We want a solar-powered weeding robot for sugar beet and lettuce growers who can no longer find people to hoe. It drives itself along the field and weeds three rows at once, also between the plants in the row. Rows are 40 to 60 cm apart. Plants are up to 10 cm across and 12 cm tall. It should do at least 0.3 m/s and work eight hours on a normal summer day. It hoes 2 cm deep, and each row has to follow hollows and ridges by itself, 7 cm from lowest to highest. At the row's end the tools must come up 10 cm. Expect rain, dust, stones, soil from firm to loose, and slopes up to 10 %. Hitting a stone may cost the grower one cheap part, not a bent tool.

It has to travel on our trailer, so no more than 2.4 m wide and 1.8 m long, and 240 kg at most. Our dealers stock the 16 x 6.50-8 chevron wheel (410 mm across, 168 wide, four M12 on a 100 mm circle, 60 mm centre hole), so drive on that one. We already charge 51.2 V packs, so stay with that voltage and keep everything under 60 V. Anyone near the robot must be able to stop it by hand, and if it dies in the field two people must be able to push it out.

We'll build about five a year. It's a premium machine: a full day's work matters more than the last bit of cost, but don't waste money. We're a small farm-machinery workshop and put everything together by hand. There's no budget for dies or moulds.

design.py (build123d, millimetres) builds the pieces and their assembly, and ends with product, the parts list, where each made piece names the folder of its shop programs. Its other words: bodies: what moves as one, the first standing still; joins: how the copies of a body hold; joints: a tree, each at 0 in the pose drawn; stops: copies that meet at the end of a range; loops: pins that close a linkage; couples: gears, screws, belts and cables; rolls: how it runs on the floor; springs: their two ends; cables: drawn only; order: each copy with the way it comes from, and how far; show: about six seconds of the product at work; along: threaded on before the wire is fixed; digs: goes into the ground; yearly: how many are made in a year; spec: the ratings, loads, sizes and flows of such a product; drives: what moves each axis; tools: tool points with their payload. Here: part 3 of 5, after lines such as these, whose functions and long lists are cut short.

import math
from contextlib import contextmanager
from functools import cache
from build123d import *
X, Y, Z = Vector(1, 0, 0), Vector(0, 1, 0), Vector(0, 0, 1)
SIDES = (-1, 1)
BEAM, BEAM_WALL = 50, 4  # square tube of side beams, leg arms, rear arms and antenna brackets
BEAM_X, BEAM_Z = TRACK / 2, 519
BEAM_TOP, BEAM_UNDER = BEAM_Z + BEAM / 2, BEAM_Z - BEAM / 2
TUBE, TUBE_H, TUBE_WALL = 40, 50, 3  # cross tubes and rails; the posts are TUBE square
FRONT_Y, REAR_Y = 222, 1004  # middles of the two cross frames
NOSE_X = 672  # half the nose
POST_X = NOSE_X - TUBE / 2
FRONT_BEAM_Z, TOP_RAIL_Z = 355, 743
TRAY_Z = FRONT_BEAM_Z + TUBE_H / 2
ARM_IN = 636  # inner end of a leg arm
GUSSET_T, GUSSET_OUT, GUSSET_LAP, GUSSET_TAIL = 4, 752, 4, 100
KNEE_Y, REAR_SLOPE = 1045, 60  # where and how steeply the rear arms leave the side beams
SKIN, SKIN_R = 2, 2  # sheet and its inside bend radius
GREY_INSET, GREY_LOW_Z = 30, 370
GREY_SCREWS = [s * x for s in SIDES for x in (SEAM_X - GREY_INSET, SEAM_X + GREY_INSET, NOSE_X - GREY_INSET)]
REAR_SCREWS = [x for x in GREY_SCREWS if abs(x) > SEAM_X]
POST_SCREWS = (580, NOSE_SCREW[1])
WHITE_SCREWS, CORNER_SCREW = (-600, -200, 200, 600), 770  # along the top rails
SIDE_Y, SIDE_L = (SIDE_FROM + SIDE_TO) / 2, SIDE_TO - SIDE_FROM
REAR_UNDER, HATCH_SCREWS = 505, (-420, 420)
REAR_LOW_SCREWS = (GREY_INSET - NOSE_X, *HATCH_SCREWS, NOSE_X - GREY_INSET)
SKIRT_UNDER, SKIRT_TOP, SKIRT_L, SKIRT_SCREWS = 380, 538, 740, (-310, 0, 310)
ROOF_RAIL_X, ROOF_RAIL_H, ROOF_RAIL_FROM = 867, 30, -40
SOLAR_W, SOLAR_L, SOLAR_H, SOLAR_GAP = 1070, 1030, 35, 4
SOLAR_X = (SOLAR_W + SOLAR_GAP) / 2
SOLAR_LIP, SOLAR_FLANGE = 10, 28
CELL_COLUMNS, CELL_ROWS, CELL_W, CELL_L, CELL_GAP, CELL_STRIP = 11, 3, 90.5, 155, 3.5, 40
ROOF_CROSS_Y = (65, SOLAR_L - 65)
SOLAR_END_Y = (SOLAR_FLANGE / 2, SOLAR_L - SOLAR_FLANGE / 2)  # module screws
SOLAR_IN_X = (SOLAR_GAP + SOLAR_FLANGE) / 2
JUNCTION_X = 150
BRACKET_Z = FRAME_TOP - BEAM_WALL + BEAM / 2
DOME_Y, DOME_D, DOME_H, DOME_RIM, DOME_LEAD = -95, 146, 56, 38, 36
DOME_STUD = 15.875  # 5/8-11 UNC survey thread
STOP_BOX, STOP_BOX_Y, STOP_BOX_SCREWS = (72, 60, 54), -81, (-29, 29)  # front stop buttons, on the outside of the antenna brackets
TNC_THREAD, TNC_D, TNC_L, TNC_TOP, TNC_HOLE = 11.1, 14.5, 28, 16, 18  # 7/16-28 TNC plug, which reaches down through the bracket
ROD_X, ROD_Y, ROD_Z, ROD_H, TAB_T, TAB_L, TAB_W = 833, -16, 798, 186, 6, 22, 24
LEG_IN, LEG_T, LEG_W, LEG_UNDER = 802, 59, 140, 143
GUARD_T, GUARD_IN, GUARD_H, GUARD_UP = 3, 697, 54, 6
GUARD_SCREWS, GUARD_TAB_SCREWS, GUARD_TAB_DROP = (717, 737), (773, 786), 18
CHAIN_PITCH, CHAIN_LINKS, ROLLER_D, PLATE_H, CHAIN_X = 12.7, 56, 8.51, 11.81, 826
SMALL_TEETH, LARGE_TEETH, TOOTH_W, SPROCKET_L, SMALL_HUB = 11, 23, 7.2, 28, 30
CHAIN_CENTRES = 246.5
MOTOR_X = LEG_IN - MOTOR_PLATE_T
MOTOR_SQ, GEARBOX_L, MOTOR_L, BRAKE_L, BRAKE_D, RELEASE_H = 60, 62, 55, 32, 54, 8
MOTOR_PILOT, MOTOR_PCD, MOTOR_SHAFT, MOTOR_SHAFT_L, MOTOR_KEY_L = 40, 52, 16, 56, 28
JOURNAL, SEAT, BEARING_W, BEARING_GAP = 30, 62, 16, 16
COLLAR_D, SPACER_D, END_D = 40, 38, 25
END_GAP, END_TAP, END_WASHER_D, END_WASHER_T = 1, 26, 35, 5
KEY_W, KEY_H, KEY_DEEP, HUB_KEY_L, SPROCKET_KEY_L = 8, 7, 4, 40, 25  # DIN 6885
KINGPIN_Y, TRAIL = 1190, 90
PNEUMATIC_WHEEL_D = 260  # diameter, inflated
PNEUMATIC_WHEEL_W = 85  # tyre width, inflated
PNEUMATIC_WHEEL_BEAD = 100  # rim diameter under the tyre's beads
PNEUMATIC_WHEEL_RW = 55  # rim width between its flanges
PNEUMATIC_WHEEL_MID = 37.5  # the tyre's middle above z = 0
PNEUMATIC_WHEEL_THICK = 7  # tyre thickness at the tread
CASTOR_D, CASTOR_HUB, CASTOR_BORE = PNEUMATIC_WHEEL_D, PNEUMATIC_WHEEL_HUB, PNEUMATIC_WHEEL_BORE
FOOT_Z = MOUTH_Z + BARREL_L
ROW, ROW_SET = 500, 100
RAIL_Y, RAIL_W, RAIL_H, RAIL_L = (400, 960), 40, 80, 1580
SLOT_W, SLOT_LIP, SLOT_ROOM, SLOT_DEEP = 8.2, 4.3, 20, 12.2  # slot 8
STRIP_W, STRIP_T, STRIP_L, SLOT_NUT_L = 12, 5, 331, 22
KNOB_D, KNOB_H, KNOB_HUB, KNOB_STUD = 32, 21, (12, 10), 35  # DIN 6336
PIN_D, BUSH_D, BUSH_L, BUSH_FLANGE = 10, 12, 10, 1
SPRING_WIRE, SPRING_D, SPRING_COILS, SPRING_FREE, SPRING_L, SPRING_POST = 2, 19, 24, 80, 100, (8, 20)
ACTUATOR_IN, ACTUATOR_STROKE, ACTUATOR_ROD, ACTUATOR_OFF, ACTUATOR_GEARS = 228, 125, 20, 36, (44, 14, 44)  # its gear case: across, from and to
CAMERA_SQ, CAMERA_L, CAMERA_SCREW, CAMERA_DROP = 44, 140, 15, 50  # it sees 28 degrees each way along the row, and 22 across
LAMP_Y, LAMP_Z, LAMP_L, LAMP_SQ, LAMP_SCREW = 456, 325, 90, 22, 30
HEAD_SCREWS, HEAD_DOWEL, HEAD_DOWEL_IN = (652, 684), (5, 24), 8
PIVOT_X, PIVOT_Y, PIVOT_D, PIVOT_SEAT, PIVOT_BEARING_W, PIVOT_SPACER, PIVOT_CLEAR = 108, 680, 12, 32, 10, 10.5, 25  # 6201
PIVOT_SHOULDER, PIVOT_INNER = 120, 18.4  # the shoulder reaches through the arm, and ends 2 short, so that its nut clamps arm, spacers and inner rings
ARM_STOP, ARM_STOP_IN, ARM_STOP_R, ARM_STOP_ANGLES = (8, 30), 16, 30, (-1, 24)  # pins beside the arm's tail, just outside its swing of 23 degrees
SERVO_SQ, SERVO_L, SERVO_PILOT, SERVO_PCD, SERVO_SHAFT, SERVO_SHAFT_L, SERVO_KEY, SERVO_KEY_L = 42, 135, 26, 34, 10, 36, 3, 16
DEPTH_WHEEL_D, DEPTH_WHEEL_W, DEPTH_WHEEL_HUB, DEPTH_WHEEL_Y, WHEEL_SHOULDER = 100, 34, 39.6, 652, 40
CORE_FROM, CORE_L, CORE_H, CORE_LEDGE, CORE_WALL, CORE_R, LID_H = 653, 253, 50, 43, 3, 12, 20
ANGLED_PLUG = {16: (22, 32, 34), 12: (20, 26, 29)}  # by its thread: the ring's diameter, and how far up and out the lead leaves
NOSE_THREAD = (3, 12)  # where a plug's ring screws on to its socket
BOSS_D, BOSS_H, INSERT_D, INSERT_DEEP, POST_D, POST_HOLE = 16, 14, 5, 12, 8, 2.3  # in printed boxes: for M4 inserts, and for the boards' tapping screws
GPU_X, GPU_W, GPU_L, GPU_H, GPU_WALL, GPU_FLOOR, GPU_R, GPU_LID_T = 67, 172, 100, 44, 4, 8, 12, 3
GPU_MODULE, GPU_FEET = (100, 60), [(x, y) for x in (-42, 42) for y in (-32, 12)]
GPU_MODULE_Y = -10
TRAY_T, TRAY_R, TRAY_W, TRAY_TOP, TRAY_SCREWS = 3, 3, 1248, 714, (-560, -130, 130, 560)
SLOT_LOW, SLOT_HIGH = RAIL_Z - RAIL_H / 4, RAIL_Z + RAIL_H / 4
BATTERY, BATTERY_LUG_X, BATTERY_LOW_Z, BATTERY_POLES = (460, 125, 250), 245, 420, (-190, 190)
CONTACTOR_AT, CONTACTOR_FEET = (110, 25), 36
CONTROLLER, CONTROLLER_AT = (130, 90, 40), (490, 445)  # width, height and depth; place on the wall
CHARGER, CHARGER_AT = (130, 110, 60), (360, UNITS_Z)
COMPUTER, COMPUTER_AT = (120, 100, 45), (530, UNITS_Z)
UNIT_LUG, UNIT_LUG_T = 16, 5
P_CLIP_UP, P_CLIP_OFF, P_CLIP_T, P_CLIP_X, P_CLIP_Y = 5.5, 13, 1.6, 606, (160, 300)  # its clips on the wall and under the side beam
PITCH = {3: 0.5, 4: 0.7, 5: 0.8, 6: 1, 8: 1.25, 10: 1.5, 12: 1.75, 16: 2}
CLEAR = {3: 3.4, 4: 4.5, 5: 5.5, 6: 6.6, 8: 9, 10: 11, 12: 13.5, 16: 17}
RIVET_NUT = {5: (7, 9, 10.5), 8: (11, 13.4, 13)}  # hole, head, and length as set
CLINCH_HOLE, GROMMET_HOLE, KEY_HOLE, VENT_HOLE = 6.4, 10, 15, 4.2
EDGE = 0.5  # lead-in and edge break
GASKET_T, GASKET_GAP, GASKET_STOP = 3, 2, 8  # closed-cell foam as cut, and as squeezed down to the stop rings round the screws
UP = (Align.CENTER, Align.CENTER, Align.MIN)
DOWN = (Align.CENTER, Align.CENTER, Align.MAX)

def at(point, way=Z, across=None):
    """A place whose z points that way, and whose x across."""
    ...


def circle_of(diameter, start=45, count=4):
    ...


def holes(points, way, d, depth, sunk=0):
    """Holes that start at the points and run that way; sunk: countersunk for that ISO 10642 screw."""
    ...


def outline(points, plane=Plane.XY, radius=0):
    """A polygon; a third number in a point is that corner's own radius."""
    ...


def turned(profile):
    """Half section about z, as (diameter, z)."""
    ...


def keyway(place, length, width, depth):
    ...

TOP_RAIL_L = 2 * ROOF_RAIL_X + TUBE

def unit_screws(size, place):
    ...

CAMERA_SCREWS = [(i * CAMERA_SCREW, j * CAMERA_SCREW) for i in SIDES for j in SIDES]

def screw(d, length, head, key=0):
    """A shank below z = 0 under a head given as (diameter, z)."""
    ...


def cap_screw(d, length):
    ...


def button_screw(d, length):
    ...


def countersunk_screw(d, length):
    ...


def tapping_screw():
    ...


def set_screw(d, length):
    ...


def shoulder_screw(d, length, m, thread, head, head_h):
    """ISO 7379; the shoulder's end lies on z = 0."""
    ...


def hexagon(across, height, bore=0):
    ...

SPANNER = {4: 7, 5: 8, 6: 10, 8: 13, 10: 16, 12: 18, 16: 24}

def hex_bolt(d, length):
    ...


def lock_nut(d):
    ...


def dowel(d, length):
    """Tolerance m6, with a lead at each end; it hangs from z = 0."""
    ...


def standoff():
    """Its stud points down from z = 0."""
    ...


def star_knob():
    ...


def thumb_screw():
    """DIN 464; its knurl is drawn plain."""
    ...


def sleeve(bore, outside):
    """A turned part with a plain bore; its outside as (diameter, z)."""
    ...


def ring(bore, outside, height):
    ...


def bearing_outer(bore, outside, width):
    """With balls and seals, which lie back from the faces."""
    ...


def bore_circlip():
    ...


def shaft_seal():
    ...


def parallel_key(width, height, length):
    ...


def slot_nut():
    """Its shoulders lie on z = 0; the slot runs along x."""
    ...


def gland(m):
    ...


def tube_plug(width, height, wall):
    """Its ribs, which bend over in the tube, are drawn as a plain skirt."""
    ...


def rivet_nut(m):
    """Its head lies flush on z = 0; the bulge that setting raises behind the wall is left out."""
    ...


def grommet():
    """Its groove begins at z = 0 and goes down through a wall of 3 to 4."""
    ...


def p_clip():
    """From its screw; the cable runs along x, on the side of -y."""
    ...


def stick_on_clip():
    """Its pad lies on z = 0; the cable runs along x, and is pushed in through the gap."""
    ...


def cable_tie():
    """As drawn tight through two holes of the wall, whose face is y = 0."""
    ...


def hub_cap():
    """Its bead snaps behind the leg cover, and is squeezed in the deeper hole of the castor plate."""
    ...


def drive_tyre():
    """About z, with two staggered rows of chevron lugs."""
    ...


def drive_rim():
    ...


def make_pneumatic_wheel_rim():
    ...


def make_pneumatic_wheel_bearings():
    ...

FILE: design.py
def make_pneumatic_wheel_tyre():
    middle, tall = (PNEUMATIC_WHEEL_D + PNEUMATIC_WHEEL_BEAD) / 4, (PNEUMATIC_WHEEL_D - PNEUMATIC_WHEEL_BEAD) / 4
    with BuildPart() as tyre:
        with BuildSketch(Plane.XZ):
            with Locations((middle, PNEUMATIC_WHEEL_MID)):
                RectangleRounded(2 * tall, PNEUMATIC_WHEEL_W, tall * 0.94)
            with Locations((PNEUMATIC_WHEEL_BEAD / 2 + 8, PNEUMATIC_WHEEL_MID)):
                Rectangle(16, PNEUMATIC_WHEEL_RW)
            with Locations((middle, PNEUMATIC_WHEEL_MID)):
                RectangleRounded(2 * (tall - PNEUMATIC_WHEEL_THICK), PNEUMATIC_WHEEL_W - PNEUMATIC_WHEEL_THICK * 1.4, (tall - PNEUMATIC_WHEEL_THICK) * 0.94, mode=Mode.SUBTRACT)
            with Locations((PNEUMATIC_WHEEL_BEAD / 2 + 8, PNEUMATIC_WHEEL_MID)):
                Rectangle(20, PNEUMATIC_WHEEL_RW - 26, mode=Mode.SUBTRACT)  # open between the beads
            with Locations((PNEUMATIC_WHEEL_BEAD / 2 + 4, PNEUMATIC_WHEEL_MID + PNEUMATIC_WHEEL_RW), (PNEUMATIC_WHEEL_BEAD / 2 + 4, PNEUMATIC_WHEEL_MID - PNEUMATIC_WHEEL_RW)):
                Rectangle(16, PNEUMATIC_WHEEL_RW, mode=Mode.SUBTRACT)  # room for the rim's flanges
            with Locations(*[(PNEUMATIC_WHEEL_D / 2 - k * k * PNEUMATIC_WHEEL_W * 0.006, PNEUMATIC_WHEEL_MID + k * PNEUMATIC_WHEEL_W * 0.07) for k in (-5, -3, -1, 1, 3, 5)]):
                Rectangle(8, 2.5, mode=Mode.SUBTRACT)  # tread grooves
        revolve(axis=Axis.Z)
    return tyre.part


def make_pneumatic_wheel_tube():
    middle, tall = (PNEUMATIC_WHEEL_D + PNEUMATIC_WHEEL_BEAD) / 4, (PNEUMATIC_WHEEL_D - PNEUMATIC_WHEEL_BEAD) / 4 - PNEUMATIC_WHEEL_THICK - 0.4
    wide, bend = PNEUMATIC_WHEEL_W / 2 - PNEUMATIC_WHEEL_THICK * 0.7 - 0.4, PNEUMATIC_WHEEL_BEAD / 2 - 10
    with BuildPart() as tube:
        with Locations(Location((middle - tall - (middle - tall - bend) / 2 + 0.5, 0, PNEUMATIC_WHEEL_MID + 9), (0, 90, 0))):
            Cylinder(4, middle - tall - bend + 5)  # valve, through the rim
        with Locations((bend, 0, PNEUMATIC_WHEEL_MID + 20)):
            Cylinder(4, 30)  # bent out to the side, with its cap
        with BuildSketch(Plane.XZ):
            with Locations((middle, PNEUMATIC_WHEEL_MID)):
                RectangleRounded(2 * tall, 2 * wide, tall * 0.94)
        revolve(axis=Axis.Z)
        with BuildSketch(Plane.XZ):
            with Locations((middle, PNEUMATIC_WHEEL_MID)):
                RectangleRounded(2 * tall - 4, 2 * wide - 4, tall * 0.94 - 2)
        revolve(axis=Axis.Z, mode=Mode.SUBTRACT)
    return tube.part


def depth_wheel_centre():
    hub, rim = DEPTH_WHEEL_HUB / 2, DEPTH_WHEEL_W / 2
    half = [(30, hub), (30, 2), (71, 2), (71, rim), (79, rim)]
    return sleeve(PIVOT_D + 0.15, [(d, -z) for d, z in half] + half[::-1])


def depth_wheel_tread():
    half = DEPTH_WHEEL_W / 2
    return sleeve(79, [(DEPTH_WHEEL_D, -half, 5), (DEPTH_WHEEL_D, half, 5)])


def pitch_radius(teeth):
    return CHAIN_PITCH / 2 / math.sin(math.pi / teeth)


def sprocket(teeth, bore, hub, key, key_top):
    """Teeth centred on z = 0, a gap and the keyway toward +x, the set screw over the key."""
    r, seat = pitch_radius(teeth), 0.505 * ROLLER_D
    with BuildPart() as wheel:
        root, tip, back = 2 * r - CHAIN_PITCH / 2, 2 * r + 5, SPROCKET_L - TOOTH_W / 2
        revolve(turned([(bore, -TOOTH_W / 2), (root, -TOOTH_W / 2), (tip, 1.6 - TOOTH_W / 2), (tip, TOOTH_W / 2 - 1.6), (root, TOOTH_W / 2), (hub, TOOTH_W / 2), (hub, back), (bore, back)]), Axis.Z)
        with BuildSketch() as gaps:
            with PolarLocations(r, teeth):
                Circle(seat)
                Polygon((-0.45 * seat, -0.89 * seat), (4, -seat - 2.6), (4, seat + 2.6), (-0.45 * seat, 0.89 * seat), align=None)
        extrude(gaps.sketch, amount=TOOTH_W / 2, both=True, mode=Mode.SUBTRACT)
        Box(key_top, key, 2 * SPROCKET_L, align=(Align.MIN, Align.CENTER, Align.CENTER), mode=Mode.SUBTRACT)
        if teeth == SMALL_TEETH:
            holes([(0, 0, SPROCKET_L / 2)], X, 5, hub)
    return wheel.part


def chain_run():
    """The chain's pins round the large sprocket at the origin and the small one on +x, and where each sprocket's first gap points."""
    r1, r2 = pitch_radius(LARGE_TEETH), pitch_radius(SMALL_TEETH)
    a = math.asin((r1 - r2) / CHAIN_CENTRES)
    run, wrap, lean = CHAIN_CENTRES * math.cos(a) / CHAIN_PITCH, SMALL_TEETH * (0.5 - a / math.pi), math.degrees(a)
    pins = []
    for k in range(CHAIN_LINKS):
        if k < run:
            pins.append(Vector(k * CHAIN_PITCH, r1).rotate(Axis.Z, -lean))
        elif k < run + wrap:
            pins.append(X * CHAIN_CENTRES + (Y * r2).rotate(Axis.Z, -lean - (k - run) * 360 / SMALL_TEETH))
        elif k < 2 * run + wrap:
            pins.append(X * CHAIN_CENTRES + Vector((run + wrap - k) * CHAIN_PITCH, -r2).rotate(Axis.Z, lean))
        else:
            pins.append((Y * r1).rotate(Axis.Z, (CHAIN_LINKS - k) * 360 / LARGE_TEETH - lean))
    return pins, 90 - lean, 90 - lean - (math.ceil(run) - run) * 360 / SMALL_TEETH


def roller_chain():
    """One closed loop: two rows of plates, and a roller at each pin."""
    pins = chain_run()[0]
    links = [Location((p + q) / 2, (0, 0, math.degrees(math.atan2(q.Y - p.Y, q.X - p.X)))) for p, q in zip(pins, pins[1:] + pins[:1])]
    with BuildSketch() as plates:
        with Locations(*pins):
            Circle(PLATE_H / 2)
        with Locations(*links):
            Rectangle(CHAIN_PITCH, 0.8 * PLATE_H)
    with BuildPart() as chain:
        for s in SIDES:
            extrude(Pos(Z * s * 3.9) * plates.sketch, amount=s * 3.4)
        with Locations(*pins):
            Cylinder(ROLLER_D / 2, 7.8)
    return chain.part


def square_body(side, start, length, radius=4):
    with BuildSketch(Plane.XY.offset(start)) as section:
        RectangleRounded(side, side, radius)
    extrude(section.sketch, amount=length)


# The wheel gearmotor: flange on z = 0, shaft toward +z, x up in the robot. It is ordered with the side threads for its guard.
GEARBOX_SIDE = [(4, GUARD_UP - GUARD_TAB_DROP, x - MOTOR_X) for x in GUARD_TAB_SCREWS] + [(6, GUARD_UP, GUARD_SCREWS[1] - MOTOR_X)]
MOTOR_SIDE = [(6, GUARD_UP, GUARD_SCREWS[0] - MOTOR_X)]


def side_holes(places):
    for m, x, z in places:
        for s in SIDES:
            holes([(x, s * MOTOR_SQ / 2, z)], Y * -s, m, m + 3)


def wheel_gearbox():
    with BuildPart() as box:
        square_body(MOTOR_SQ, 0, -GEARBOX_L)
        revolve(turned([(0, 0), (MOTOR_PILOT - 0.04, 0), (MOTOR_PILOT - 0.04, 3 - EDGE), (MOTOR_PILOT - 2 * EDGE, 3), (0, 3)]), Axis.Z)
        holes([(0, 0, 3)], -Z, MOTOR_SHAFT + 0.06, 28)
        holes([(0, 0, -25)], -Z, MOTOR_SHAFT + 10, 6.2)
        holes([(*p, 0) for p in circle_of(MOTOR_PCD)], -Z, 5, 10)
        side_holes(GEARBOX_SIDE)
    return box.part


def wheel_motor():
    with BuildPart() as motor:
        square_body(MOTOR_SQ, -GEARBOX_L, -MOTOR_L, 8)
        side_holes(MOTOR_SIDE)
    return motor.part


def wheel_brake():
    end = -GEARBOX_L - MOTOR_L
    with BuildPart() as brake:
        revolve(turned([(0, end), (BRAKE_D - 8, end), (BRAKE_D - 8, end - 12), (BRAKE_D, end - 12), (BRAKE_D, end - BRAKE_L, 5), (0, end - BRAKE_L)]), Axis.Z)
    return brake.part


def brake_release():
    with BuildPart() as lever:
        with BuildSketch(Plane.XY.offset(-GEARBOX_L - MOTOR_L - BRAKE_L)):
            SlotOverall(BRAKE_D - 8, 9)
            Circle(9)
        extrude(amount=-RELEASE_H)
    return lever.part


def keyed_shaft(d, length, inside, key_at, key_l, key_w, key_deep):
    """The output of a geared motor, with the collar that its bearings hold."""
    with BuildPart() as shaft:
        revolve(turned([(0, -inside - 6.1), (d + 9, -inside - 6.1), (d + 9, -inside - 0.1), (d - 0.02, -inside - 0.1), (d - 0.02, length - EDGE), (d - 2 * EDGE, length), (0, length)]), Axis.Z)
        keyway(at((d / 2, 0, key_at), X, Z), key_l, key_w, key_deep)
    return shaft.part


MOTOR_KEY_AT, SERVO_KEY_AT = MOTOR_SHAFT_L - MOTOR_KEY_L / 2 - 1.5, SERVO_SHAFT_L - SERVO_KEY_L / 2 - 1.5
# Where each unit has its M12 socket; the lead leaves its angled plug toward the place's +y
SERVO_NOSE, CAMERA_NOSE, LAMP_NOSE = at(-Z * SERVO_L, -Z), at((0, 0, 0), Z, -X), at((LAMP_SQ / 2 + 2, 0, LAMP_SQ / 2))
ACTUATOR_NOSE = at((ACTUATOR_OFF / 2, -ACTUATOR_GEARS[0] / 2, sum(ACTUATOR_GEARS[1:]) / 2), -Y, Z)
STOP_BOX_NOSE = at((0, -STOP_BOX[1] / 2, STOP_BOX[2] / 2), -Y, -X)
STOP_BOX_PLACES = [at((s * (ROOF_RAIL_X + BEAM / 2), STOP_BOX_Y, BRACKET_Z), X * s, Y * s) for s in SIDES]
STOP_BOX_PLUGS = [place * STOP_BOX_NOSE for place in STOP_BOX_PLACES]


def nose(place, m=12):
    """A keyed socket, on to which a plug's ring screws."""
    with Locations(place):
        Cylinder(m / 2 + 2, NOSE_THREAD[0], align=UP)
        Cylinder(m / 2, NOSE_THREAD[1], align=UP)


def blade_servo():
    """Gearbox, motor and drive; flange on z = 0, shaft toward +z."""
    with BuildPart() as servo:
        square_body(SERVO_SQ, 0, -18, 3)
        Cylinder(SERVO_SQ / 2 - 1, 48, align=DOWN)
        square_body(SERVO_SQ, -45, 45 - SERVO_L, 5)
        Cylinder(SERVO_PILOT / 2, 2, align=UP)
        holes([(0, 0, 2)], -Z, SERVO_SHAFT + 0.06, 20)
        holes([(0, 0, -18)], -Z, SERVO_SHAFT + 10, 6.2)
        holes([(*p, 0) for p in circle_of(SERVO_PCD)], -Z, 4, 10)
        nose(SERVO_NOSE)
    return servo.part


def actuator_housing():
    """From the rear pin, which lies along x; the rod points to +z and the motor lies beside it."""
    (across, low, high), end = ACTUATOR_GEARS, ACTUATOR_IN - 19
    with BuildPart() as housing:
        with BuildSketch(Plane.XY.offset(low)):
            with Locations((ACTUATOR_OFF / 2, 0)):
                SlotCenterToCenter(ACTUATOR_OFF, across)
        extrude(amount=high - low)
        Box(ACTUATOR_ROD, ACTUATOR_ROD, low, align=UP)
        Cylinder(ACTUATOR_ROD / 2, ACTUATOR_ROD, rotation=(0, 90, 0))
        revolve(turned([(0, high), (33, high), (33, end - 14), (36, end - 14), (36, end), (0, end)]), Axis.Z)
        holes([(0, 0, high - 2)], Z, ACTUATOR_ROD + 0.2, end)
        holes([(-ACTUATOR_ROD, 0, 0)], X, BUSH_D, 2 * ACTUATOR_ROD)
        nose(ACTUATOR_NOSE)
    return housing.part


def actuator_motor():
    with BuildPart() as motor:
        with Locations((ACTUATOR_OFF, 0, ACTUATOR_GEARS[2])):
            Cylinder(17, 58, align=UP)
        fillet(motor.edges().group_by(Axis.Z)[-1], 3)
    return motor.part


def actuator_rod():
    """From its eye."""
    with BuildPart() as rod:
        revolve(turned([(0, 46 - ACTUATOR_IN), (ACTUATOR_ROD, 46 - ACTUATOR_IN), (ACTUATOR_ROD, 0), (0, 0)]), Axis.Z)
        Cylinder(ACTUATOR_ROD / 2 + 1, ACTUATOR_ROD, rotation=(0, 90, 0))
        holes([(-ACTUATOR_ROD, 0, 0)], X, BUSH_D, 2 * ACTUATOR_ROD)
    return rod.part


def camera():
    """Hangs from z = 0."""
    with BuildPart() as body:
        square_body(CAMERA_SQ, 0, -80)
        revolve(turned([(0, -80), (CAMERA_SQ - 2, -80), (CAMERA_SQ - 2, -CAMERA_L), (CAMERA_SQ - 8, -CAMERA_L), (CAMERA_SQ - 12, 6 - CAMERA_L), (0, 4 - CAMERA_L)]), Axis.Z)
        holes([(*p, 0) for p in CAMERA_SCREWS], -Z, 5, 10)
        nose(CAMERA_NOSE)
    return body.part


def work_lamp():
    """Its back lies on x = 0; it shines down, and in under its cheek."""
    half = LAMP_SQ / 2
    with BuildPart() as lamp:
        extrude(outline([(0, 5 - half), (0, half), (LAMP_SQ, half, 1), (LAMP_SQ, -half, 2)], Plane.XZ), amount=LAMP_L / 2, both=True)
        holes([(0, s * LAMP_SCREW, 0) for s in SIDES], X, CLEAR[5], LAMP_SQ)
        nose(LAMP_NOSE)
    return lamp.part


def gpu_module():
    """Heat spreader, module and carrier with its sockets."""
    with BuildPart() as module:
        with Locations((0, GPU_MODULE_Y, 0)):
            Box(*GPU_MODULE, 6, align=UP)
            Box(GPU_MODULE[0] - 26, GPU_MODULE[1], 26, align=UP)
        holes([(*p, 0) for p in GPU_FEET], Z, CLEAR[3], 6)
    return module.part


SOLAR_NUTS = [(ROOF_RAIL_X - SOLAR_X, y - SOLAR_L / 2) for y in SOLAR_END_Y] + [(SOLAR_IN_X - SOLAR_X, y - SOLAR_L / 2) for y in ROOF_CROSS_Y]
GLASS_TOP, GLASS_T, GLASS_INSET, BED, JUNCTION = SOLAR_H - 2.3, 4.5, 4, 0.8, (80, 100, 18)
GLASS_UNDER = GLASS_TOP - GLASS_T
GLASS = (SOLAR_W - 2 * GLASS_INSET, SOLAR_L - 2 * GLASS_INSET, GLASS_T)


def windows(*levels):
    """Opens a panel's frame from low to high, up to a rim of that width."""
    for low, high, rim in levels:
        with Locations((0, 0, low)):
            Box(SOLAR_W - 2 * rim, SOLAR_L - 2 * rim, high - low, align=UP, mode=Mode.SUBTRACT)


def solar_frame():
    with BuildPart() as frame:
        Box(SOLAR_W, SOLAR_L, SOLAR_H, align=UP)
        low, high = GLASS_UNDER - BED, GLASS_TOP + BED
        windows((0, 2, SOLAR_FLANGE), (2, low - 2, 2), (low - 2, low, SOLAR_LIP), (low, high, 2), (high, SOLAR_H, SOLAR_LIP))
        with Locations(*SOLAR_NUTS):
            Cylinder(6, 9, align=UP)  # captive nuts
        holes([(*p, 0) for p in SOLAR_NUTS], Z, 6, 9)
    return frame.part


def solar_edge_seal():
    with BuildPart() as seal:
        with Locations((0, 0, GLASS_UNDER - BED)):
            Box(SOLAR_W - 4, SOLAR_L - 4, GLASS_T + 2 * BED, align=UP)
        windows((GLASS_UNDER - BED, GLASS_TOP + BED, SOLAR_LIP), (GLASS_UNDER, GLASS_TOP, GLASS_INSET))
    return seal.part


def slab(size, top, middle=(0, 0)):
    with BuildPart() as part:
        with Locations((*middle, top)):
            Box(*size, align=DOWN)
    return part.part


def solar_cells():
    rows = [s * (CELL_STRIP / 2 + CELL_L / 2 + k * (CELL_L + CELL_GAP)) for s in SIDES for k in range(CELL_ROWS)]
    with BuildPart() as cells:
        with BuildSketch(Plane.XY.offset(GLASS_TOP)):
            with Locations(*[(0, y) for y in rows]):
                with GridLocations(CELL_W + CELL_GAP, 0, CELL_COLUMNS, 1):
                    Rectangle(CELL_W, CELL_L)
        extrude(amount=0.5)
    return cells.part


def dome_antenna():
    with BuildPart() as dome:
        with BuildSketch(Plane.XZ):
            with BuildLine():
                Polyline((0, DOME_H), (0, 0), (21, 0), (21, 8), (26, 16), (DOME_D / 2 - 8, DOME_RIM - 8), (DOME_D / 2, DOME_RIM - 5), (DOME_D / 2, DOME_RIM - 2))
                TangentArc((0, DOME_H), (DOME_D / 2, DOME_RIM - 2), tangent=(1, 0))
            make_face()
        revolve(axis=Axis.Z)
        holes([(0, 0, 0)], Z, DOME_STUD, 18)
        with Locations((0, DOME_LEAD, TNC_TOP - 8)):
            Cylinder(TNC_THREAD / 2, 16, align=UP)  # TNC socket
    return dome.part


def antenna_plug():
    """From the top of its nut."""
    with BuildPart() as plug:
        revolve(turned([(TNC_THREAD, 0), (TNC_D, 0), (TNC_D, -12), (11, -12), (11, -18), (7, -18), (7, -TNC_L), (0, -TNC_L), (0, -9), (TNC_THREAD, -9)]), Axis.Z)
    return plug.part


def rod_antenna():
    with BuildPart() as rod:
        revolve(turned([(0, -12), (6.35, -12), (6.35, 0), (13, 0), (13, 70), (7, 120), (5, ROD_H, 2), (0, ROD_H)]), Axis.Z)
    return rod.part


def battery():
    """Stands on z = 0 with its back in y = 0."""
    width, depth, height = BATTERY
    lugs = [(s * BATTERY_LUG_X, 0, z - TRAY_Z - TRAY_T) for s in SIDES for z in (BATTERY_LOW_Z, SLOT_HIGH)]
    with BuildPart() as pack:
        Box(width, depth, height, align=(Align.CENTER, Align.MAX, Align.MIN))
        fillet(pack.edges().filter_by(Axis.X), 5)
        with Locations(*lugs):
            Box(2 * (BATTERY_LUG_X - width / 2) - 4, 3, 40, align=(Align.CENTER, Align.MAX, Align.CENTER))
        with Locations(*[(x - math.copysign(12, x), y, z) for x, y, z in lugs]):
            Box(10, 3, 40, align=(Align.CENTER, Align.MAX, Align.CENTER))
        holes(lugs, -Y, CLEAR[8], 3)
        with Locations(*[(x, -depth / 2, height) for x in BATTERY_POLES]):
            Box(44, 28, 24, align=UP)  # covers of the minus pole, and of the plus pole with its main fuse
    return pack.part


def wall_unit(size, ribs):
    """A sealed, ribbed case on z = 0 with a lug at each end."""
    width, height, depth = size
    with BuildPart() as unit:
        with BuildSketch():
            RectangleRounded(width, height, 6)
        extrude(amount=depth)
        with Locations((0, 0, depth)):
            with GridLocations((width - 20) / ribs, 0, ribs, 1):
                Box(5, height, 12, mode=Mode.SUBTRACT)
        Box(width + 2 * UNIT_LUG, 30, UNIT_LUG_T, align=UP)
        holes([(*p, 0) for p in unit_screws(size, (0, 0))], Z, CLEAR[5], UNIT_LUG_T)
    return unit.part

def contactor():
    with BuildPart() as unit:
        with BuildSketch():
            SlotCenterToCenter(2 * CONTACTOR_FEET, 16, rotation=90)
        extrude(amount=3)
        Cylinder(27, 52, align=UP)
        with Locations((0, -13, 52), (0, 13, 52)):
            Cylinder(5, 8, align=UP)
        holes([(0, s * CONTACTOR_FEET, 0) for s in SIDES], Z, CLEAR[4], 3)
    return unit.part


def panel_switch_body(hole, collar, collar_h, panel):
    """The collar seats on z = 0; the thread reaches back through the panel."""
    with BuildPart() as body:
        revolve(turned([(0, -panel - 11), (hole, -panel - 11), (hole, 0), (collar, 0), (collar, collar_h), (0, collar_h)]), Axis.Z)
    return body.part


def panel_socket(m, panel):
    with BuildPart() as body:
        add(panel_switch_body(m, m + 6, NOSE_THREAD[0], panel))
        nose(Location(), m)
    return body.part


def angled_plug(m):
    """From the socket's seat; its lead leaves toward +y."""
    (low, high), (grip, up, out) = NOSE_THREAD, ANGLED_PLUG[m]
    with BuildPart() as plug:
        revolve(turned([(m, low), (grip, low), (grip, high + 4), (grip - 3, high + 4), (grip - 3, up + 9, 4), (0, up + 9), (0, high + 1), (m, high + 1)]), Axis.Z)
        with Locations(at(Z * up, Y)):
            Cylinder(m / 4 + 3, out, align=UP)
    return plug.part


def stop_head():
    with BuildPart() as head:
        revolve(turned([(0, 11), (22, 11), (22, 20), (40, 22), (40, 39, 8), (0, 39)]), Axis.Z)
    return head.part


def stop_box():
    """Its back lies on z = 0; each screw sits in a well beside the head."""
    width, height, depth = STOP_BOX
    with BuildPart() as box:
        with BuildSketch():
            RectangleRounded(width, height, 6)
        extrude(amount=depth)
        with Locations((0, 0, depth)):
            Cylinder(14.75, 11, align=UP)
        holes([(x, 0, 0) for x in STOP_BOX_SCREWS], Z, CLEAR[5], UNIT_LUG_T)
        holes([(x, 0, depth) for x in STOP_BOX_SCREWS], -Z, 11, depth - UNIT_LUG_T)
        nose(STOP_BOX_NOSE)
    return box.part


def isolator_body():
    with BuildPart() as body:
        add(panel_switch_body(22, 44, 4, SKIN))
        holes([(0, 0, 4)], -Z, 8, 12)
        holes([(0, 0, -5)], -Z, 12.4, 3)
    return body.part


def isolator_knob():
    with BuildPart() as knob:
        revolve(turned([(0, -7), (12, -7), (12, -5), (8, -5), (8, 4), (0, 4)]), Axis.Z)
        with Locations((0, 0, 4)):
            Cylinder(16, 6, align=UP)
            Box(46, 10, 20, align=UP)
    return knob.part


def rocker_switch():
    """A wing at each end snaps out under the wall."""
    with BuildPart() as switch:
        Box(15.4, 12.7, 11, align=DOWN)
        Box(19, 12.7, 2, align=DOWN)
        for s in SIDES:
            wing = [(7.7, -11), (9.3, -11), (10.1, -CORE_WALL), (9.5, -CORE_WALL), (9.5, -2.4), (8.8, -2.4), (8.4, -10), (7.7, -10)]
            extrude(outline([(s * x, z) for x, z in wing], Plane.XZ), amount=3, both=True)
        Box(21, 15, 2, align=UP)
        extrude(outline([(-8.3, 2), (8.3, 2), (8.3, 5.1), (-8.3, 3.1)], Plane.XZ), amount=5, both=True)
        with Locations((-3.5, 0, -11), (3.5, 0, -11)):
            Box(0.8, 4.8, 6.1, align=DOWN)  # tabs
    return switch.part


# ================================================================ the parts list
def numbers(vector):
    return [round(v, 3) + 0 for v in vector]


def made(material, finish, *names):
    return {name: {"folder": name.lower().replace(" ", "_"), "material": material, "finish": finish} for name in names}


def bought(name, material, finish, grams, *threads):
    return {"bought": name, "material": material, "finish": finish, "grams": grams, **({"threads": list(threads)} if threads else {})}


def thread(d, start, end, male=False, pitch=None):
    return {"male": male, "d": d, "pitch": pitch or PITCH[d], "from": list(start), "to": list(end)}


def nose_thread(place, m=12):
    return thread(m, *[numbers((place * Pos(Z * z)).position) for z in NOSE_THREAD[::-1]], True, 1 if m == 12 else 1.5)


def side_threads(places):
    return [thread(m, (x, s * MOTOR_SQ / 2, z), (x, s * (MOTOR_SQ / 2 - m - 3), z)) for m, x, z in places for s in SIDES]


def shoulder_entry(d, length, m, thread_l, grams):
    return bought(f"shoulder screw {d} x {length}, M{m}, ISO 7379, 12.9, zinc flake", "steel", "zinc steel", grams, thread(m, (0, 0, -2.2 * PITCH[m]), (0, 0, -thread_l), True))


ALLOY, SHEET, STAINLESS = "aluminium 6061-T6", "aluminium 5052-H32", "stainless steel 304"
GEARMOTOR = "brushless servo motor 60 mm, 48 V 200 W, geared 80:1 (planetary), 40 N m, 70 peak, output bearings for 3 kN, with encoder and 0.7 N m spring brake with hand release, IP65"
SERVO = "servo gearmotor 42 mm, 48 V 100 W, 10:1 planetary, with current-limiting CAN drive and absolute encoder, IP65"
ACTUATOR = f"electric linear actuator 24 V, 1000 N, 15 mm/s, stroke {ACTUATOR_STROKE}, self-locking, with end switches, position sensor and hand-wind socket, IP66"
DRIVE_WHEEL = "traction wheel 16 x 6.50-8, chevron tread, steel rim, 4 x M12 on 100"
CASTOR_WHEEL = "pneumatic wheel 3.00-4, 260 x 85, bore 16, 150 kg"
DEPTH_WHEEL = "solid wheel 100 x 34, bore 12, plain bearing, rubber, 70 kg"
SOLAR = "framed solar panel 36 V 180 W, 1070 x 1030 x 35"
STOP = "emergency stop button 22 mm, 40 mm head, twist release, 2 NC, IP65"
FRONT_STOP = "emergency stop button in box 72 x 60 x 54, 40 mm head, twist release, 2 NC, with M12 socket, IP65"
ISOLATOR = "two-pole main isolator switch 60 V DC 100 A, 22 mm panel hole, IP66"
BIG_BEARING = "ball bearing 6206-2RS, 30 x 62 x 16"

# The shape of each bought piece, and its entry
stock = {
    "Drive tyre": (drive_tyre, bought(DRIVE_WHEEL, "rubber", "#3a3532 rubber", 4300)),
    "Drive rim": (drive_rim, bought(DRIVE_WHEEL, "mild steel S235", "grey paint", 2700)),
    "Wheel gearbox": (wheel_gearbox, bought(GEARMOTOR, "steel", "aluminium", 1150, *[thread(5, (*p, 0), (*p, -10)) for p in circle_of(MOTOR_PCD)], *side_threads(GEARBOX_SIDE))),
    "Wheel motor": (wheel_motor, bought(GEARMOTOR, "aluminium and steel", "black paint", 900, *side_threads(MOTOR_SIDE))),
    "Wheel brake and encoder": (wheel_brake, bought(GEARMOTOR, "aluminium and steel", "aluminium", 330)),
    "Brake release": (brake_release, bought(GEARMOTOR, "zinc", "zinc steel", 25)),
    "Wheel motor shaft": (lambda: keyed_shaft(MOTOR_SHAFT, MOTOR_SHAFT_L, 25, MOTOR_KEY_AT, MOTOR_KEY_L, 5, 3), bought(GEARMOTOR, "steel", "steel", 150)),
    "Small sprocket": (lambda: sprocket(SMALL_TEETH, MOTOR_SHAFT, SMALL_HUB, 5, 10.3), bought(f"sprocket 08B-1, {SMALL_TEETH} teeth, hardened, bore 16, keyway 5", "steel C45", "steel", 145, thread(5, (SMALL_HUB / 2, 0, SPROCKET_L / 2), (10.3, 0, SPROCKET_L / 2)))),
    "Large sprocket": (lambda: sprocket(LARGE_TEETH, END_D, 60, KEY_W, 15.8), bought("sprocket 08B-1, 23 teeth, bore 25, keyway 8", "steel C45", "steel", 700)),
    "Chain": (roller_chain, bought(f"roller chain 08B-1, simplex, {CHAIN_LINKS} pitches", "steel", "grey steel", 500)),
    "Barrel bearing inner ring": (lambda: ring(JOURNAL, 40.3, BEARING_W), bought(BIG_BEARING, "bearing steel", "steel", 60)),
    "Barrel bearing outer ring": (lambda: bearing_outer(40.3, SEAT, BEARING_W), bought(BIG_BEARING, "bearing steel", "steel", 140)),
    "Pivot bearing inner ring": (lambda: ring(PIVOT_D, PIVOT_INNER, PIVOT_BEARING_W), {"bought": "BEARING 6201"}),
    "Pivot bearing outer ring": (lambda: bearing_outer(PIVOT_INNER, PIVOT_SEAT, PIVOT_BEARING_W), {"bought": "BEARING 6201"}),
    "Bore circlip": (bore_circlip, bought("bore circlip DIN 472 62 x 2, groove 65 x 2.15", "spring steel", "blackened spring steel", 12)),
    "Shaft seal": (shaft_seal, bought("rotary shaft seal 40 x 62 x 7, type AS, nbr", "rubber", "black rubber", 27)),
    "Hub key": (lambda: parallel_key(KEY_W, KEY_H, HUB_KEY_L), bought("parallel key DIN6885 A 8 x 7 x 40, steel C45", "steel C45", "bright steel", 17)),
    "Sprocket key": (lambda: parallel_key(KEY_W, KEY_H, SPROCKET_KEY_L), bought("parallel key DIN6885 A 8 x 7 x 25, steel C45", "steel C45", "bright steel", 10)),
    "Motor key": (lambda: parallel_key(5, 5, MOTOR_KEY_L), bought("parallel key DIN6885 A 5 x 5 x 28, steel C45", "steel C45", "bright steel", 5)),
    "Servo key": (lambda: parallel_key(SERVO_KEY, SERVO_KEY, SERVO_KEY_L), bought("parallel key DIN6885 A 3 x 3 x 16, steel C45", "steel C45", "bright steel", 1.1)),
    "Hub cap": (hub_cap, bought("domed push-in cover plug for a 46 mm hole, TPE", "TPE", "white rubber", 18)),
    "Grommet": (grommet, bought("push-in grommet for a 10 mm hole, bore 5, EPDM", "rubber", "black rubber", 0.8)),
    "Cable clip": (p_clip, bought("rubber-lined P-clip for 8 mm cable, M5", "stainless steel", "steel", 4)),
    "Stick-on clip": (stick_on_clip, bought("self-adhesive cable clip 18 x 18 for 5 mm cable", "pa6", "black plastic", 1)),
    "Cable tie": (cable_tie, bought("cable tie 4.6 x 200", "pa6", "black plastic", 1)),
    "Arm plug": (lambda: tube_plug(BEAM, BEAM, BEAM_WALL), bought("tube plug 50 x 50, LDPE", "LDPE", "grey plastic", 9)),
    "Rail plug": (lambda: tube_plug(TUBE, TUBE_H, TUBE_WALL), bought("tube plug 40 x 50, LDPE", "LDPE", "grey plastic", 7)),
    "Castor tyre": (make_pneumatic_wheel_tyre, bought(CASTOR_WHEEL, "rubber", "black rubber", 900)),
    "Castor inner tube": (make_pneumatic_wheel_tube, {**bought(CASTOR_WHEEL, "butyl rubber", "black rubber", 180), "flexible": True}),
    "Castor rim": (make_pneumatic_wheel_rim, bought(CASTOR_WHEEL, "mild steel S235", "grey paint", 780)),
    "Castor bearings": (make_pneumatic_wheel_bearings, bought(CASTOR_WHEEL, "bearing steel", "steel", 125)),
    "Depth wheel centre": (depth_wheel_centre, bought(DEPTH_WHEEL, "pa6", "white nylon", 100)),
    "Depth wheel tread": (depth_wheel_tread, bought(DEPTH_WHEEL, "rubber", "#8a7466 rubber", 120)),
    "Blade servo": (blade_servo, bought(SERVO, "aluminium and steel", "black paint", 950, *[thread(4, (*p, 0), (*p, -10)) for p in circle_of(SERVO_PCD)], nose_thread(SERVO_NOSE))),
    "Blade servo shaft": (lambda: keyed_shaft(SERVO_SHAFT, SERVO_SHAFT_L, 18, SERVO_KEY_AT, SERVO_KEY_L, SERVO_KEY, 1.8), bought(SERVO, "steel", "steel", 49)),
    "Lift actuator housing": (actuator_housing, bought(ACTUATOR, "aluminium and zinc", "aluminium", 540, nose_thread(ACTUATOR_NOSE))),
    "Lift actuator motor": (actuator_motor, bought(ACTUATOR, "steel", "black paint", 300)),
    "Lift actuator rod": (actuator_rod, bought(ACTUATOR, "stainless steel", "chrome", 310)),
    # Bushes and shaft seals come oversize for their H7 seats, and are drawn as pressed in
    "Link bush": (lambda: sleeve(PIN_D + 0.05, [(BUSH_D, BUSH_FLANGE - BUSH_L), (BUSH_D, 0), (18, 0), (18, BUSH_FLANGE)]), bought("flanged plain bush 10 x 12 x 10, flange 18, plastic", "filled pa6 with solid lubricant", "dark grey plastic", 0.7)),
    "Link screw": (lambda: shoulder_screw(PIN_D, BUSH_L, 8, 13, 16, 7), shoulder_entry(PIN_D, BUSH_L, 8, 13, 20)),
    "Pivot screw": (lambda: shoulder_screw(PIVOT_D, PIVOT_SHOULDER, 10, 16, 18, 9), shoulder_entry(PIVOT_D, PIVOT_SHOULDER, 10, 16, 130)),
    "Depth wheel screw": (lambda: shoulder_screw(PIVOT_D, WHEEL_SHOULDER, 10, 16, 18, 9), shoulder_entry(PIVOT_D, WHEEL_SHOULDER, 10, 16, 60)),
    "Spring post": (lambda: shoulder_screw(*SPRING_POST, 6, 11, 13, 5.5), shoulder_entry(*SPRING_POST, 6, 11, 15)),
    "Shear bolt": (lambda: hex_bolt(4, 35), {"bought": "ISO4017 M4x35", "material": "brass", "finish": "brass"}),
    "Stop pin": (lambda: dowel(*ARM_STOP), bought("hardened dowel pin 8 m6 x 30, steel, ISO 8734", "hardened steel", "bright steel", 12)),
    "Cheek dowel": (lambda: dowel(*HEAD_DOWEL), bought("dowel pin ISO 2338 5 m6 x 24, stainless", "stainless steel", "steel", 3.7)),
    "Standoff": (standoff, bought("male-female hexagon standoff M5 x 50 + 8, 8 across flats, stainless", "stainless steel", "steel", 21, thread(5, (0, 0, 0), (0, 0, -8), True), thread(5, Z * CAMERA_DROP, Z * (CAMERA_DROP - 12)))),
    "Row knob": (star_knob, bought(f"star knob {KNOB_D}, M6x{KNOB_STUD} stainless stud, DIN 6336", "pa6 and stainless steel", "black plastic", 19, thread(6, (0, 0, 0), (0, 0, -KNOB_STUD), True))),
    "Thumb screw": (thumb_screw, bought("knurled thumb screw M5 x 12, with collar, head 20 x 11.5, black", "stainless steel", "blackened steel", 16, thread(5, (0, 0, 0), (0, 0, -12), True))),
    "Camera": (camera, bought("global-shutter colour camera, 1/2 inch, with 6 mm lens, 5 V 3 W, in IP67 housing", "aluminium", "black paint", 340, *[thread(5, (*p, 0), (*p, -10)) for p in CAMERA_SCREWS], nose_thread(CAMERA_NOSE))),
    "Work lamp": (work_lamp, bought("LED bar lamp 24 V 6 W, 90 mm, IP67", "aluminium", "white plastic", 100, nose_thread(LAMP_NOSE))),
    "GPU module": (gpu_module, bought("embedded GPU computer on heat spreader, 9 to 36 V 15 W, with CAN and camera port", "aluminium and FR4", "dark green plastic", 240)),
    "Rocker switch": (rocker_switch, bought("sealed rocker switch 21 x 15, snap-in, 60 V 1 A, IP65", "pa6", "black plastic", 5)),
    "Inlet socket": (lambda: panel_socket(16, CORE_WALL), bought("panel connector M16, 2 x 20 A and 2 signal pins, keyed, IP67", "pa6 and brass", "black plastic", 14, thread(16, (0, 0, 0), (0, 0, -14), True, 1.5), nose_thread(Location(), 16))),
    "Inlet plug": (lambda: angled_plug(16), bought("angled cable plug M16 with screw ring, 2 x 20 A and 2 signal pins, keyed, IP67", "pa6 and brass", "black plastic", 28, thread(16, Z * NOSE_THREAD[0], Z * (NOSE_THREAD[1] + 1), pitch=1.5))),
    "Unit socket": (lambda: panel_socket(12, GPU_WALL), bought("panel connector M12 with inner lead, keyed for its unit, 60 V 4 A, IP67", "pa6 and brass", "nickel", 14, thread(12, (0, 0, 0), (0, 0, -GPU_WALL - 11), True, 1.5), nose_thread(Location()))),
    "Unit plug": (lambda: angled_plug(12), bought("angled cable plug M12 with screw ring, keyed for its unit, 60 V 4 A, IP67", "pa6 and brass", "black plastic", 22, thread(12, Z * NOSE_THREAD[0], Z * (NOSE_THREAD[1] + 1), pitch=1))),
    "Charging socket": (lambda: panel_switch_body(22, 30, 14, SKIN), bought("charging socket 60 V 15 A with fuse and sealing cap, keyed, 22 mm panel hole, IP67", "pa6 and brass", "black plastic", 30, thread(22, (0, 0, 0), (0, 0, -13), True, 1.5))),
    "Pilot lamp": (lambda: panel_switch_body(12, 15, 3, CORE_WALL), bought("LED pilot lamp M12, 24 V 10 mA, IP67", "pa6", "green plastic", 4, thread(12, (0, 0, 0), (0, 0, -14), True, 1.5))),
    "Solar frame": (solar_frame, bought(SOLAR, "aluminium", "#e9e6e6 paint", 2300, *[thread(6, (*p, 0), (*p, 9)) for p in SOLAR_NUTS])),
    "Solar glass": (lambda: slab(GLASS, GLASS_TOP), bought(SOLAR, "glass", "white", 9500)),
    "Solar edge seal": (solar_edge_seal, bought(SOLAR, "silicone", "white rubber", 110)),
    "Solar cells": (solar_cells, bought(SOLAR, "silicon", "#4f94d8 paint", 400)),
    "Solar junction box": (lambda: slab(JUNCTION, GLASS_UNDER, (JUNCTION_X - SOLAR_X, 0)), bought(SOLAR, "abs", "black plastic", 200)),
    "Dome antenna": (dome_antenna, bought("multi-band GNSS survey antenna, 146 mm, 5 V 40 mA, 5/8-11 thread, IP67", "ASA", "white plastic", 400, thread(DOME_STUD, (0, 0, 0), (0, 0, 18), pitch=2.309),
                                          thread(TNC_THREAD, (0, DOME_LEAD, TNC_TOP), (0, DOME_LEAD, TNC_TOP - 8), True, 0.907))),
    "Antenna plug": (antenna_plug, bought("TNC cable plug, straight, for 5 mm coaxial cable, IP67", "brass", "nickel", 12, thread(TNC_THREAD, (0, 0, 0), (0, 0, -9), pitch=0.907))),
    "Antenna screw": (lambda: cap_screw(DOME_STUD, 19), bought("socket cap screw 5/8-11 UNC x 3/4, stainless", "stainless steel", "steel", 70, thread(DOME_STUD, (0, 0, 0), (0, 0, -19), True, 2.309))),
    "Rod antenna": (rod_antenna, bought("LTE rod antenna 186 mm with SMA bulkhead, IP67", "TPU", "black plastic", 35, thread(6.35, (0, 0, 0), (0, 0, -12), True, 0.706))),
    "Antenna nut": (lambda: hexagon(8, 2.5, 6.35), bought("SMA bulkhead nut 1/4-36", "brass", "brass", 0.5, thread(6.35, (0, 0, 0), (0, 0, 2.5), pitch=0.706))),
    "Battery": (battery, bought("LiFePO4 battery 51.2 V 50 Ah, with protection board, thermistor, pole covers and 60 A terminal fuse, IP65", "steel and cells", "dark blue paint", 27000)),
    "Wheel controller": (lambda: wall_unit(CONTROLLER, 9), bought("brushless motor controller 48 V, 10 A peak, with CAN, encoder input and brake output, IP65", "aluminium", "black paint", 480)),
    "Solar charger": (lambda: wall_unit(CHARGER, 8), bought("step-up MPPT solar charge controller, to 55 V 12 A in, 58 V 7 A out, with 15 A fuse, IP65", "aluminium", "blue paint", 900)),
    "Navigation computer": (lambda: wall_unit(COMPUTER, 7), bought("navigation computer 24 V 8 W, with dual RTK GNSS, IMU, LTE and CAN, IP65", "aluminium", "dark grey paint", 600)),
    "Contactor": (contactor, bought("sealed DC contactor 72 V 100 A, coil 24 V 3 W", "pa6 and copper", "black plastic", 260)),
    "Stop button body": (lambda: panel_switch_body(22, 29.5, 11, SKIN), bought(STOP, "pa6", "yellow plastic", 14, thread(22, (0, 0, 0), (0, 0, -13), True, 1.5))),
    "Stop button head": (stop_head, bought(STOP, "pa6", "red plastic", 14)),
    "Stop button contacts": (lambda: slab((30, 40, 32), -SKIN - 11), bought(STOP, "pa6", "grey plastic", 28)),
    "Stop box": (stop_box, bought(FRONT_STOP, "pa6", "yellow plastic", 160, nose_thread(STOP_BOX_NOSE))),
    "Stop box head": (stop_head, bought(FRONT_STOP, "pa6", "red plastic", 14)),
    "Isolator body": (isolator_body, bought(ISOLATOR, "pa6", "black plastic", 30, thread(22, (0, 0, 0), (0, 0, -13), True, 1.5))),
    "Isolator knob": (isolator_knob, bought(ISOLATOR, "pa6", "red plastic", 15)),
    "Isolator contacts": (lambda: slab((50, 50, 40), -SKIN - 11), bought(ISOLATOR, "pa6 and copper", "black plastic", 140)),
    "Fixing ring": (lambda: ring(22, 29, 6), bought("knurled fixing ring M22 x 1.5 for panel switches", "pa6", "grey plastic", 4, thread(22, (0, 0, 0), (0, 0, 6), pitch=1.5))),
    "Slot nut": (slot_nut, bought("T-slot nut for profile, slot 8, M8, slide-in, steel", "mild steel", "zinc steel", 13, thread(8, (0, 0, 1.2), (0, 0, -6.4)))),
    **{f"Rivet nut M{m}": (lambda m=m: rivet_nut(m), bought(f"flush-headed steel rivet nut M{m}, grip 2 to 4.5, as set", "zinc steel", "zinc steel", grams, thread(m, (0, 0, 0), (0, 0, -RIVET_NUT[m][2])))) for m, grams in ((5, 1.6), (8, 5))},
    "Clinch nut": (lambda: sleeve(5, [(CLINCH_HOLE, -0.9), (CLINCH_HOLE, 0), (8.7, 0), (8.7, 2)]), {"bought": "CLINCH M5"}),
    "Stop ring": (lambda: ring(4.3, GASKET_STOP, GASKET_GAP), bought("spacer ring 4.3 x 8 x 2, stainless", "stainless steel", "steel", 0.6)),
    "Insert": (lambda: sleeve(4, [(INSERT_D, -8), (INSERT_D, 0)]), {"bought": "INSERT M4x8"}),
    "Dowel": (lambda: screw(8.01, 20, [(8.01, 0)]), bought("dowel pin ISO 2338 8 m6 x 20, stainless", "stainless steel", "steel", 8)),
    "Tapping screw": (tapping_screw, {"bought": "TAPPING 2.9x9.5"}),
    "Washer": (lambda: ring(6.4, 12, 1.6), {"bought": "ISO7089 M6"}),
    "Pin washer": (lambda: ring(6.4, 18, 1.6), bought("large washer ISO 7093 M6, stainless", "stainless steel", "steel", 2.8)),
    "Washer M8": (lambda: ring(8.4, 16, 1.6), {"bought": "ISO7089 M8"}),
    "Washer M10": (lambda: ring(10.5, 20, 2), {"bought": "ISO7089 M10"}),
    "End washer": (lambda: ring(13, END_WASHER_D, END_WASHER_T), bought("thick hardened washer DIN 6340 M12, 13 x 35 x 5, zinc flake", "steel C45", "zinc steel", 32)),
    **{f"Gland M{m}": (lambda m=m: gland(m), {"bought": f"GLAND M{m}", "finish": "grey plastic"}) for m in (12, 16)},
    **{f"Gland nut M{m}": (lambda m=m: hexagon(m + 5, 4, m), bought(f"gland lock nut M{m} x 1.5", "pa6", "grey plastic", 1, thread(m, (0, 0, 0), (0, 0, 4), pitch=1.5))) for m in (12, 16)},
    **{f"Lock nut M{d}": (lambda d=d: lock_nut(d), {"bought": f"ISO10511 M{d}"}) for d in (4, 8, 10, 16)},
    "Castor axle": (lambda: hex_bolt(CASTOR_BORE, 140), bought("hexagon bolt ISO 4014 M16 x 140, stainless", "stainless steel", "steel", 250, thread(16, (0, 0, -96), (0, 0, -140), True))),
    "Nut M10": (lambda: hexagon(SPANNER[10], 8.4, 10), {"bought": "ISO4032 M10"}),
}
# Screws are stainless A2, and are named for kind and size: "Cap screw M6x20". Those without a lock nut get medium thread locker, except in plastic.
SCREW_KINDS = {"Cap screw": ("ISO4762", cap_screw), "Button screw": ("ISO7380", button_screw), "Countersunk screw": ("ISO10642", countersunk_screw), "Hex bolt": ("ISO4017", hex_bolt), "Set screw": ("ISO4026", set_screw)}

pieces = {
    **made(ALLOY, "aluminium", "Side beam", "Rear arm", "Leg arm", "Gusset", "Leg pad", "Castor plate", "Cross tube", "Front beam", "Top rail", "Upper post", "Lower post"),
    **made(ALLOY, "aluminium", "Roof rail", "Roof cross rail", "Drip strip", "Antenna bracket", "Antenna tab", "Leg case", "Bearing barrel", "Barrel spacer", "Wheel hub"),
    **made("aluminium 6063-T6", "aluminium", "Module rail"),
    **made(SHEET, "aluminium", "Corner sheet", "Side skin", "Side hood", "Rear corner", "Rear hatch", "Nose strip", "Equipment tray", "Leg cover", "Motor guard", "Main box lid"),
    **made(SHEET, "white paint", "White panel", "White side panel", "GPU core lid"),
    **made(SHEET, "#9297a1 paint", "Middle panel", "Outer panel"),
    **made(SHEET, "black paint", "Side skirt", "Switch skirt", "Rear skirt"),
    **made(ALLOY, "aluminium", "Ladder bar", "Cross plate", "Hanger cheek", "Lift link", "Upper link", "Tool bar", "Servo deck", "Head cheek", "Swing arm", "Blade link", "GPU core box"),
    **made("alloy steel 42CrMo4", "zinc steel", "Drive axle", "Kingpin", "Link rod", "Lift pin"),
    **made("structural steel S355", "zinc steel", "Shank", "Wheel stem", "Crank", "Motor plate"),
    **made("mild steel S235", "zinc steel", "Fork crown", "Fork cheek", "Bearing spacer", "Sprocket spacer"),
    **made(STAINLESS, "steel", "Clamp strip", "Pivot spacer", "Pivot tube", "Wheel spacer"),
    **made("spring steel", "zinc steel", "Down spring"),
    **made("wear steel 450 HB", "#c0583a paint", "Right blade", "Left blade"),
    **made("acetal (POM)", "black plastic", "Guide shoe", "Clamp shoe", "Rod sleeve", "Float sleeve"),
    **made("foam", "black rubber", "Power core gasket", "GPU core gasket", "Main box gasket"),
    **made("PA12", "white paint", "Leg cap"),
    **made("PA12", "white plastic", "Power core box", "Power core lid", "Main box"),
    **made("PA12", "black plastic", "Crank case", "Crank case floor"),
    **made("FR4", "green", "Core board", "Main board"),
}


@cache
def shape(name):
    """The solid of a made or bought piece."""
    if name in stock:
        return stock[name][0]()
    kind, _, size = name.rpartition(" M")
    if kind in SCREW_KINDS:
        return SCREW_KINDS[kind][1](*map(int, size.split("x")))
    return globals()["make_" + pieces[name]["folder"]]()


def entry(name):
    if name in stock:
        return stock[name][1]
    kind, _, size = name.rpartition(" M")
    return pieces.get(name) or {"bought": f"{SCREW_KINDS[kind][0]} M{size}", "material": "stainless steel", "finish": "steel"}


# ================================================================ putting it together
places, bodies, joins, order = {}, {"frame": []}, [], []
joints, stops, loops, couples, springs, drives, tools, wheels, cables = [], [], [], [], [], [], [], [], []
HALF_TURN = Rot(0, 0, 180)


class Station:
    """Where a unit is built: its place in the robot, the body that it adds to, and its steps."""

    def __init__(self, base=Location(), body="frame", steps=order):
        self.base, self.body, self.steps = base, body, steps

    def on(self, body=None, shift=Location()):
        return Station(self.base * shift, body or self.body, self.steps)

    def point(self, point):
        return numbers((self.base * Pos(Vector(point))).position)

    def way(self, way):
        return numbers((self.base * Pos(Vector(way))).position - self.base.position)

    def copies(self, piece, *spots):
        names = []
        for spot in spots:
            places.setdefault(piece, []).append(self.base * (spot if isinstance(spot, Location) else Pos(Vector(spot))))
            names.append(f"{piece}-{len(places[piece])}")
        bodies.setdefault(self.body, []).extend(names)
        return names

    def step(self, names, way=None, travel=0, **words):
        if "path" in words:
            words["path"] = [self.way(move) for move in words["path"]]
        self.steps.append({"put": list(names), **({"from": self.way(way), "travel": travel} if way else {}), **words})
        return names

    def put(self, piece, spots, way=None, travel=0, **words):
        return self.step(self.copies(piece, *spots), way, travel, **words)

    def fasten(self, piece, points, way, travel=0):
        """Screws, nuts and the like, which seat at the points and come from that way."""
        length = piece.rpartition("x")[2]
        return self.put(piece, [at(p, way) for p in points], way, travel or (int(length) if length.isdigit() else 16) + 2)

    def unit(self, names, spot, way=None, travel=0):
        """The parts of one bought unit."""
        return self.step([self.copies(name, spot)[0] for name in names], way, travel)

    @contextmanager
    def aside(self, name, way=None, travel=0, **words):
        """What is built on the bench, and then comes in as one."""
        bench = Station(self.base, self.body, [])
        yield bench
        order.append({"group": name, "steps": bench.steps})
        self.step(["@" + name], way, travel, **words)

    def joint(self, name, moves, point, axis, kind="hinge", **words):
        joints.append({"name": name, "type": kind, "on": self.body, "moves": moves, "at": self.point(point), "axis": self.way(axis), **words})
        return self.on(moves)

    def gland(self, m, points, way, wall):
        self.fasten(f"Gland M{m}", points, way, 12)
        self.fasten(f"Gland nut M{m}", [Vector(p) - way * wall for p in points], -way, 22)

    def plugs(self, *noses):
        for place in noses:
            self.put("Unit plug", [place], Plane(place).z_dir, 12)

    def rivet_nuts(self, host, points, way, m=5):
        join("crimp", host, *self.fasten(f"Rivet nut M{m}", points, way, RIVET_NUT[m][2] + 2))

    def inserts(self, host, points, way):
        join("press", host, *self.fasten("Insert", points, way, 10))  # knurled, and melted in with a hot tip

    def gasket(self, piece, screws, z):
        """The lid's screws clamp on the stop rings, not on the foam."""
        self.put(piece, [(0, 0, z)], Z, 20)
        self.fasten("Stop ring", [(*p, z) for p in screws], Z, 5)


def join(how, first, *others):
    joins.extend([first, other, how] for other in others)


def join_pairs(how, firsts, seconds):
    joins.extend([a, b, how] for a, b in zip(firsts, seconds))


def facing(side):
    """Turns what is drawn for the right side round to the left."""
    return Location() if side > 0 else HALF_TURN


def flipped(side):
    """Turns a flat piece that is drawn for the right side over to the left."""
    return Location() if side > 0 else Rot(0, 180, 0)


robot = Station()
NAMES = {-1: "left", 1: "right"}


def build_frame():
    """TIG-welded in a jig, then drilled from templates for legs, roof and skins."""
    crosses = robot.put("Cross tube", [(0, y, BEAM_Z) for y in (FRONT_Y, REAR_Y)])
    pads, nuts = {}, []
    for s in SIDES:
        x = s * BEAM_X
        beam, = robot.put("Side beam", [(x, BEAM / 2, BEAM_Z)], X * s, 60)
        arm, = robot.put("Leg arm", [facing(s) * Pos(ARM_IN, 0, BEAM_Z)], -Y, 60)
        knee, = robot.put("Rear arm", [Pos(x, KNEE_Y, BEAM_Z) * Rot(-REAR_SLOPE, 0, 0)], Y, 60)
        pads[s], = robot.put("Leg pad", [facing(s) * Pos(LEG_IN, 0, BEAM_Z)], X * s, 30)
        foot, = robot.put("Castor plate", [(x, KINGPIN_Y, FOOT_Z)], -Z, 30)
        join("weld", beam, *crosses, arm, knee)
        join("weld", arm, pads[s])
        join("weld", knee, foot)
        nuts.append((beam, [(x, y, BEAM_UNDER) for y in P_CLIP_Y], -Z))
        nuts.append((beam, [(x + s * BEAM / 2, SIDE_Y + y, BEAM_Z) for y in SKIRT_SCREWS], X * s))
        for up in SIDES:
            gusset, = robot.put("Gusset", [Pos(x, 0, BEAM_Z + up * (BEAM + GUSSET_T) / 2) * flipped(s)], Z * up, 30)
            join("weld", gusset, beam, arm)
    lower = robot.put("Lower post", [(s * POST_X, FRONT_Y, TRAY_Z) for s in SIDES], -Z, 30)
    front, = robot.put("Front beam", [(0, FRONT_Y, FRONT_BEAM_Z)], -Z, 30)
    join("weld", crosses[0], *lower)
    join("weld", front, *lower)
    rails = []
    for y, cross in zip((FRONT_Y, REAR_Y), crosses):
        posts = robot.put("Upper post", [(s * POST_X, y, BEAM_TOP) for s in SIDES], Z, 30)
        rails += robot.put("Top rail", [(0, y, TOP_RAIL_Z)], Z, 30)
        join("weld", cross, *posts)
        join("weld", rails[-1], *posts)
        for s, post in zip(SIDES, posts):
            nuts += [(post, [(s * POST_X, y + face * TUBE / 2, z) for z in POST_SCREWS], Y * face) for face in (SIDES if y == FRONT_Y else (1,))]
    corners_x = (-CORNER_SCREW, CORNER_SCREW)
    rows = [(front, FRONT_Y, -1, GREY_SCREWS, GREY_LOW_Z), (crosses[0], FRONT_Y, -1, GREY_SCREWS, BEAM_Z), (crosses[1], REAR_Y, -1, REAR_SCREWS, BEAM_Z), (crosses[1], REAR_Y, 1, REAR_LOW_SCREWS, BEAM_Z),
            (rails[0], FRONT_Y, -1, WHITE_SCREWS, TOP_RAIL_Z), (rails[0], FRONT_Y, 1, corners_x, TOP_RAIL_Z), (rails[1], REAR_Y, 1, HATCH_SCREWS + corners_x, TOP_RAIL_Z)]
    nuts += [(host, [(x, y + face * TUBE / 2, z) for x in xs], Y * face) for host, y, face, xs, z in rows]
    for host, points, way in [*nuts, (front, [(x, FRONT_Y, TRAY_Z) for x in TRAY_SCREWS], Z)]:
        robot.rivet_nuts(host, points, way)
    for s in SIDES:
        plugs = robot.fasten("Rail plug", [(s * TOP_RAIL_L / 2, y, TOP_RAIL_Z) for y in (FRONT_Y, REAR_Y)] + [(s * NOSE_X, FRONT_Y, FRONT_BEAM_Z)], X * s, 10)
        join_pairs("press", plugs, [*rails, front])
        join("press", f"Leg arm-{(s + 3) // 2}", *robot.fasten("Arm plug", [(s * ARM_IN, 0, BEAM_Z)], X * -s, 10))
    return pads


def slide_in(station, points, face):
    """Slot nuts under that face of a module rail, pushed in from its right end."""
    names = []
    for x in sorted({p[0] for p in points}):
        names += station.put("Slot nut", [at(Vector(p) - face * SLOT_LIP, face, X) for p in points if p[0] == x], X, RAIL_L / 2 - x + 15)
    return names


ROWS = (-ROW, 0, ROW)
STOP_REACH = (STRIP_L + SLOT_NUT_L) / 2
STOP_X = (ROW - ROW_SET - STOP_REACH, ROW + ROW_SET + STOP_REACH)  # locked slot nuts that end the row setting
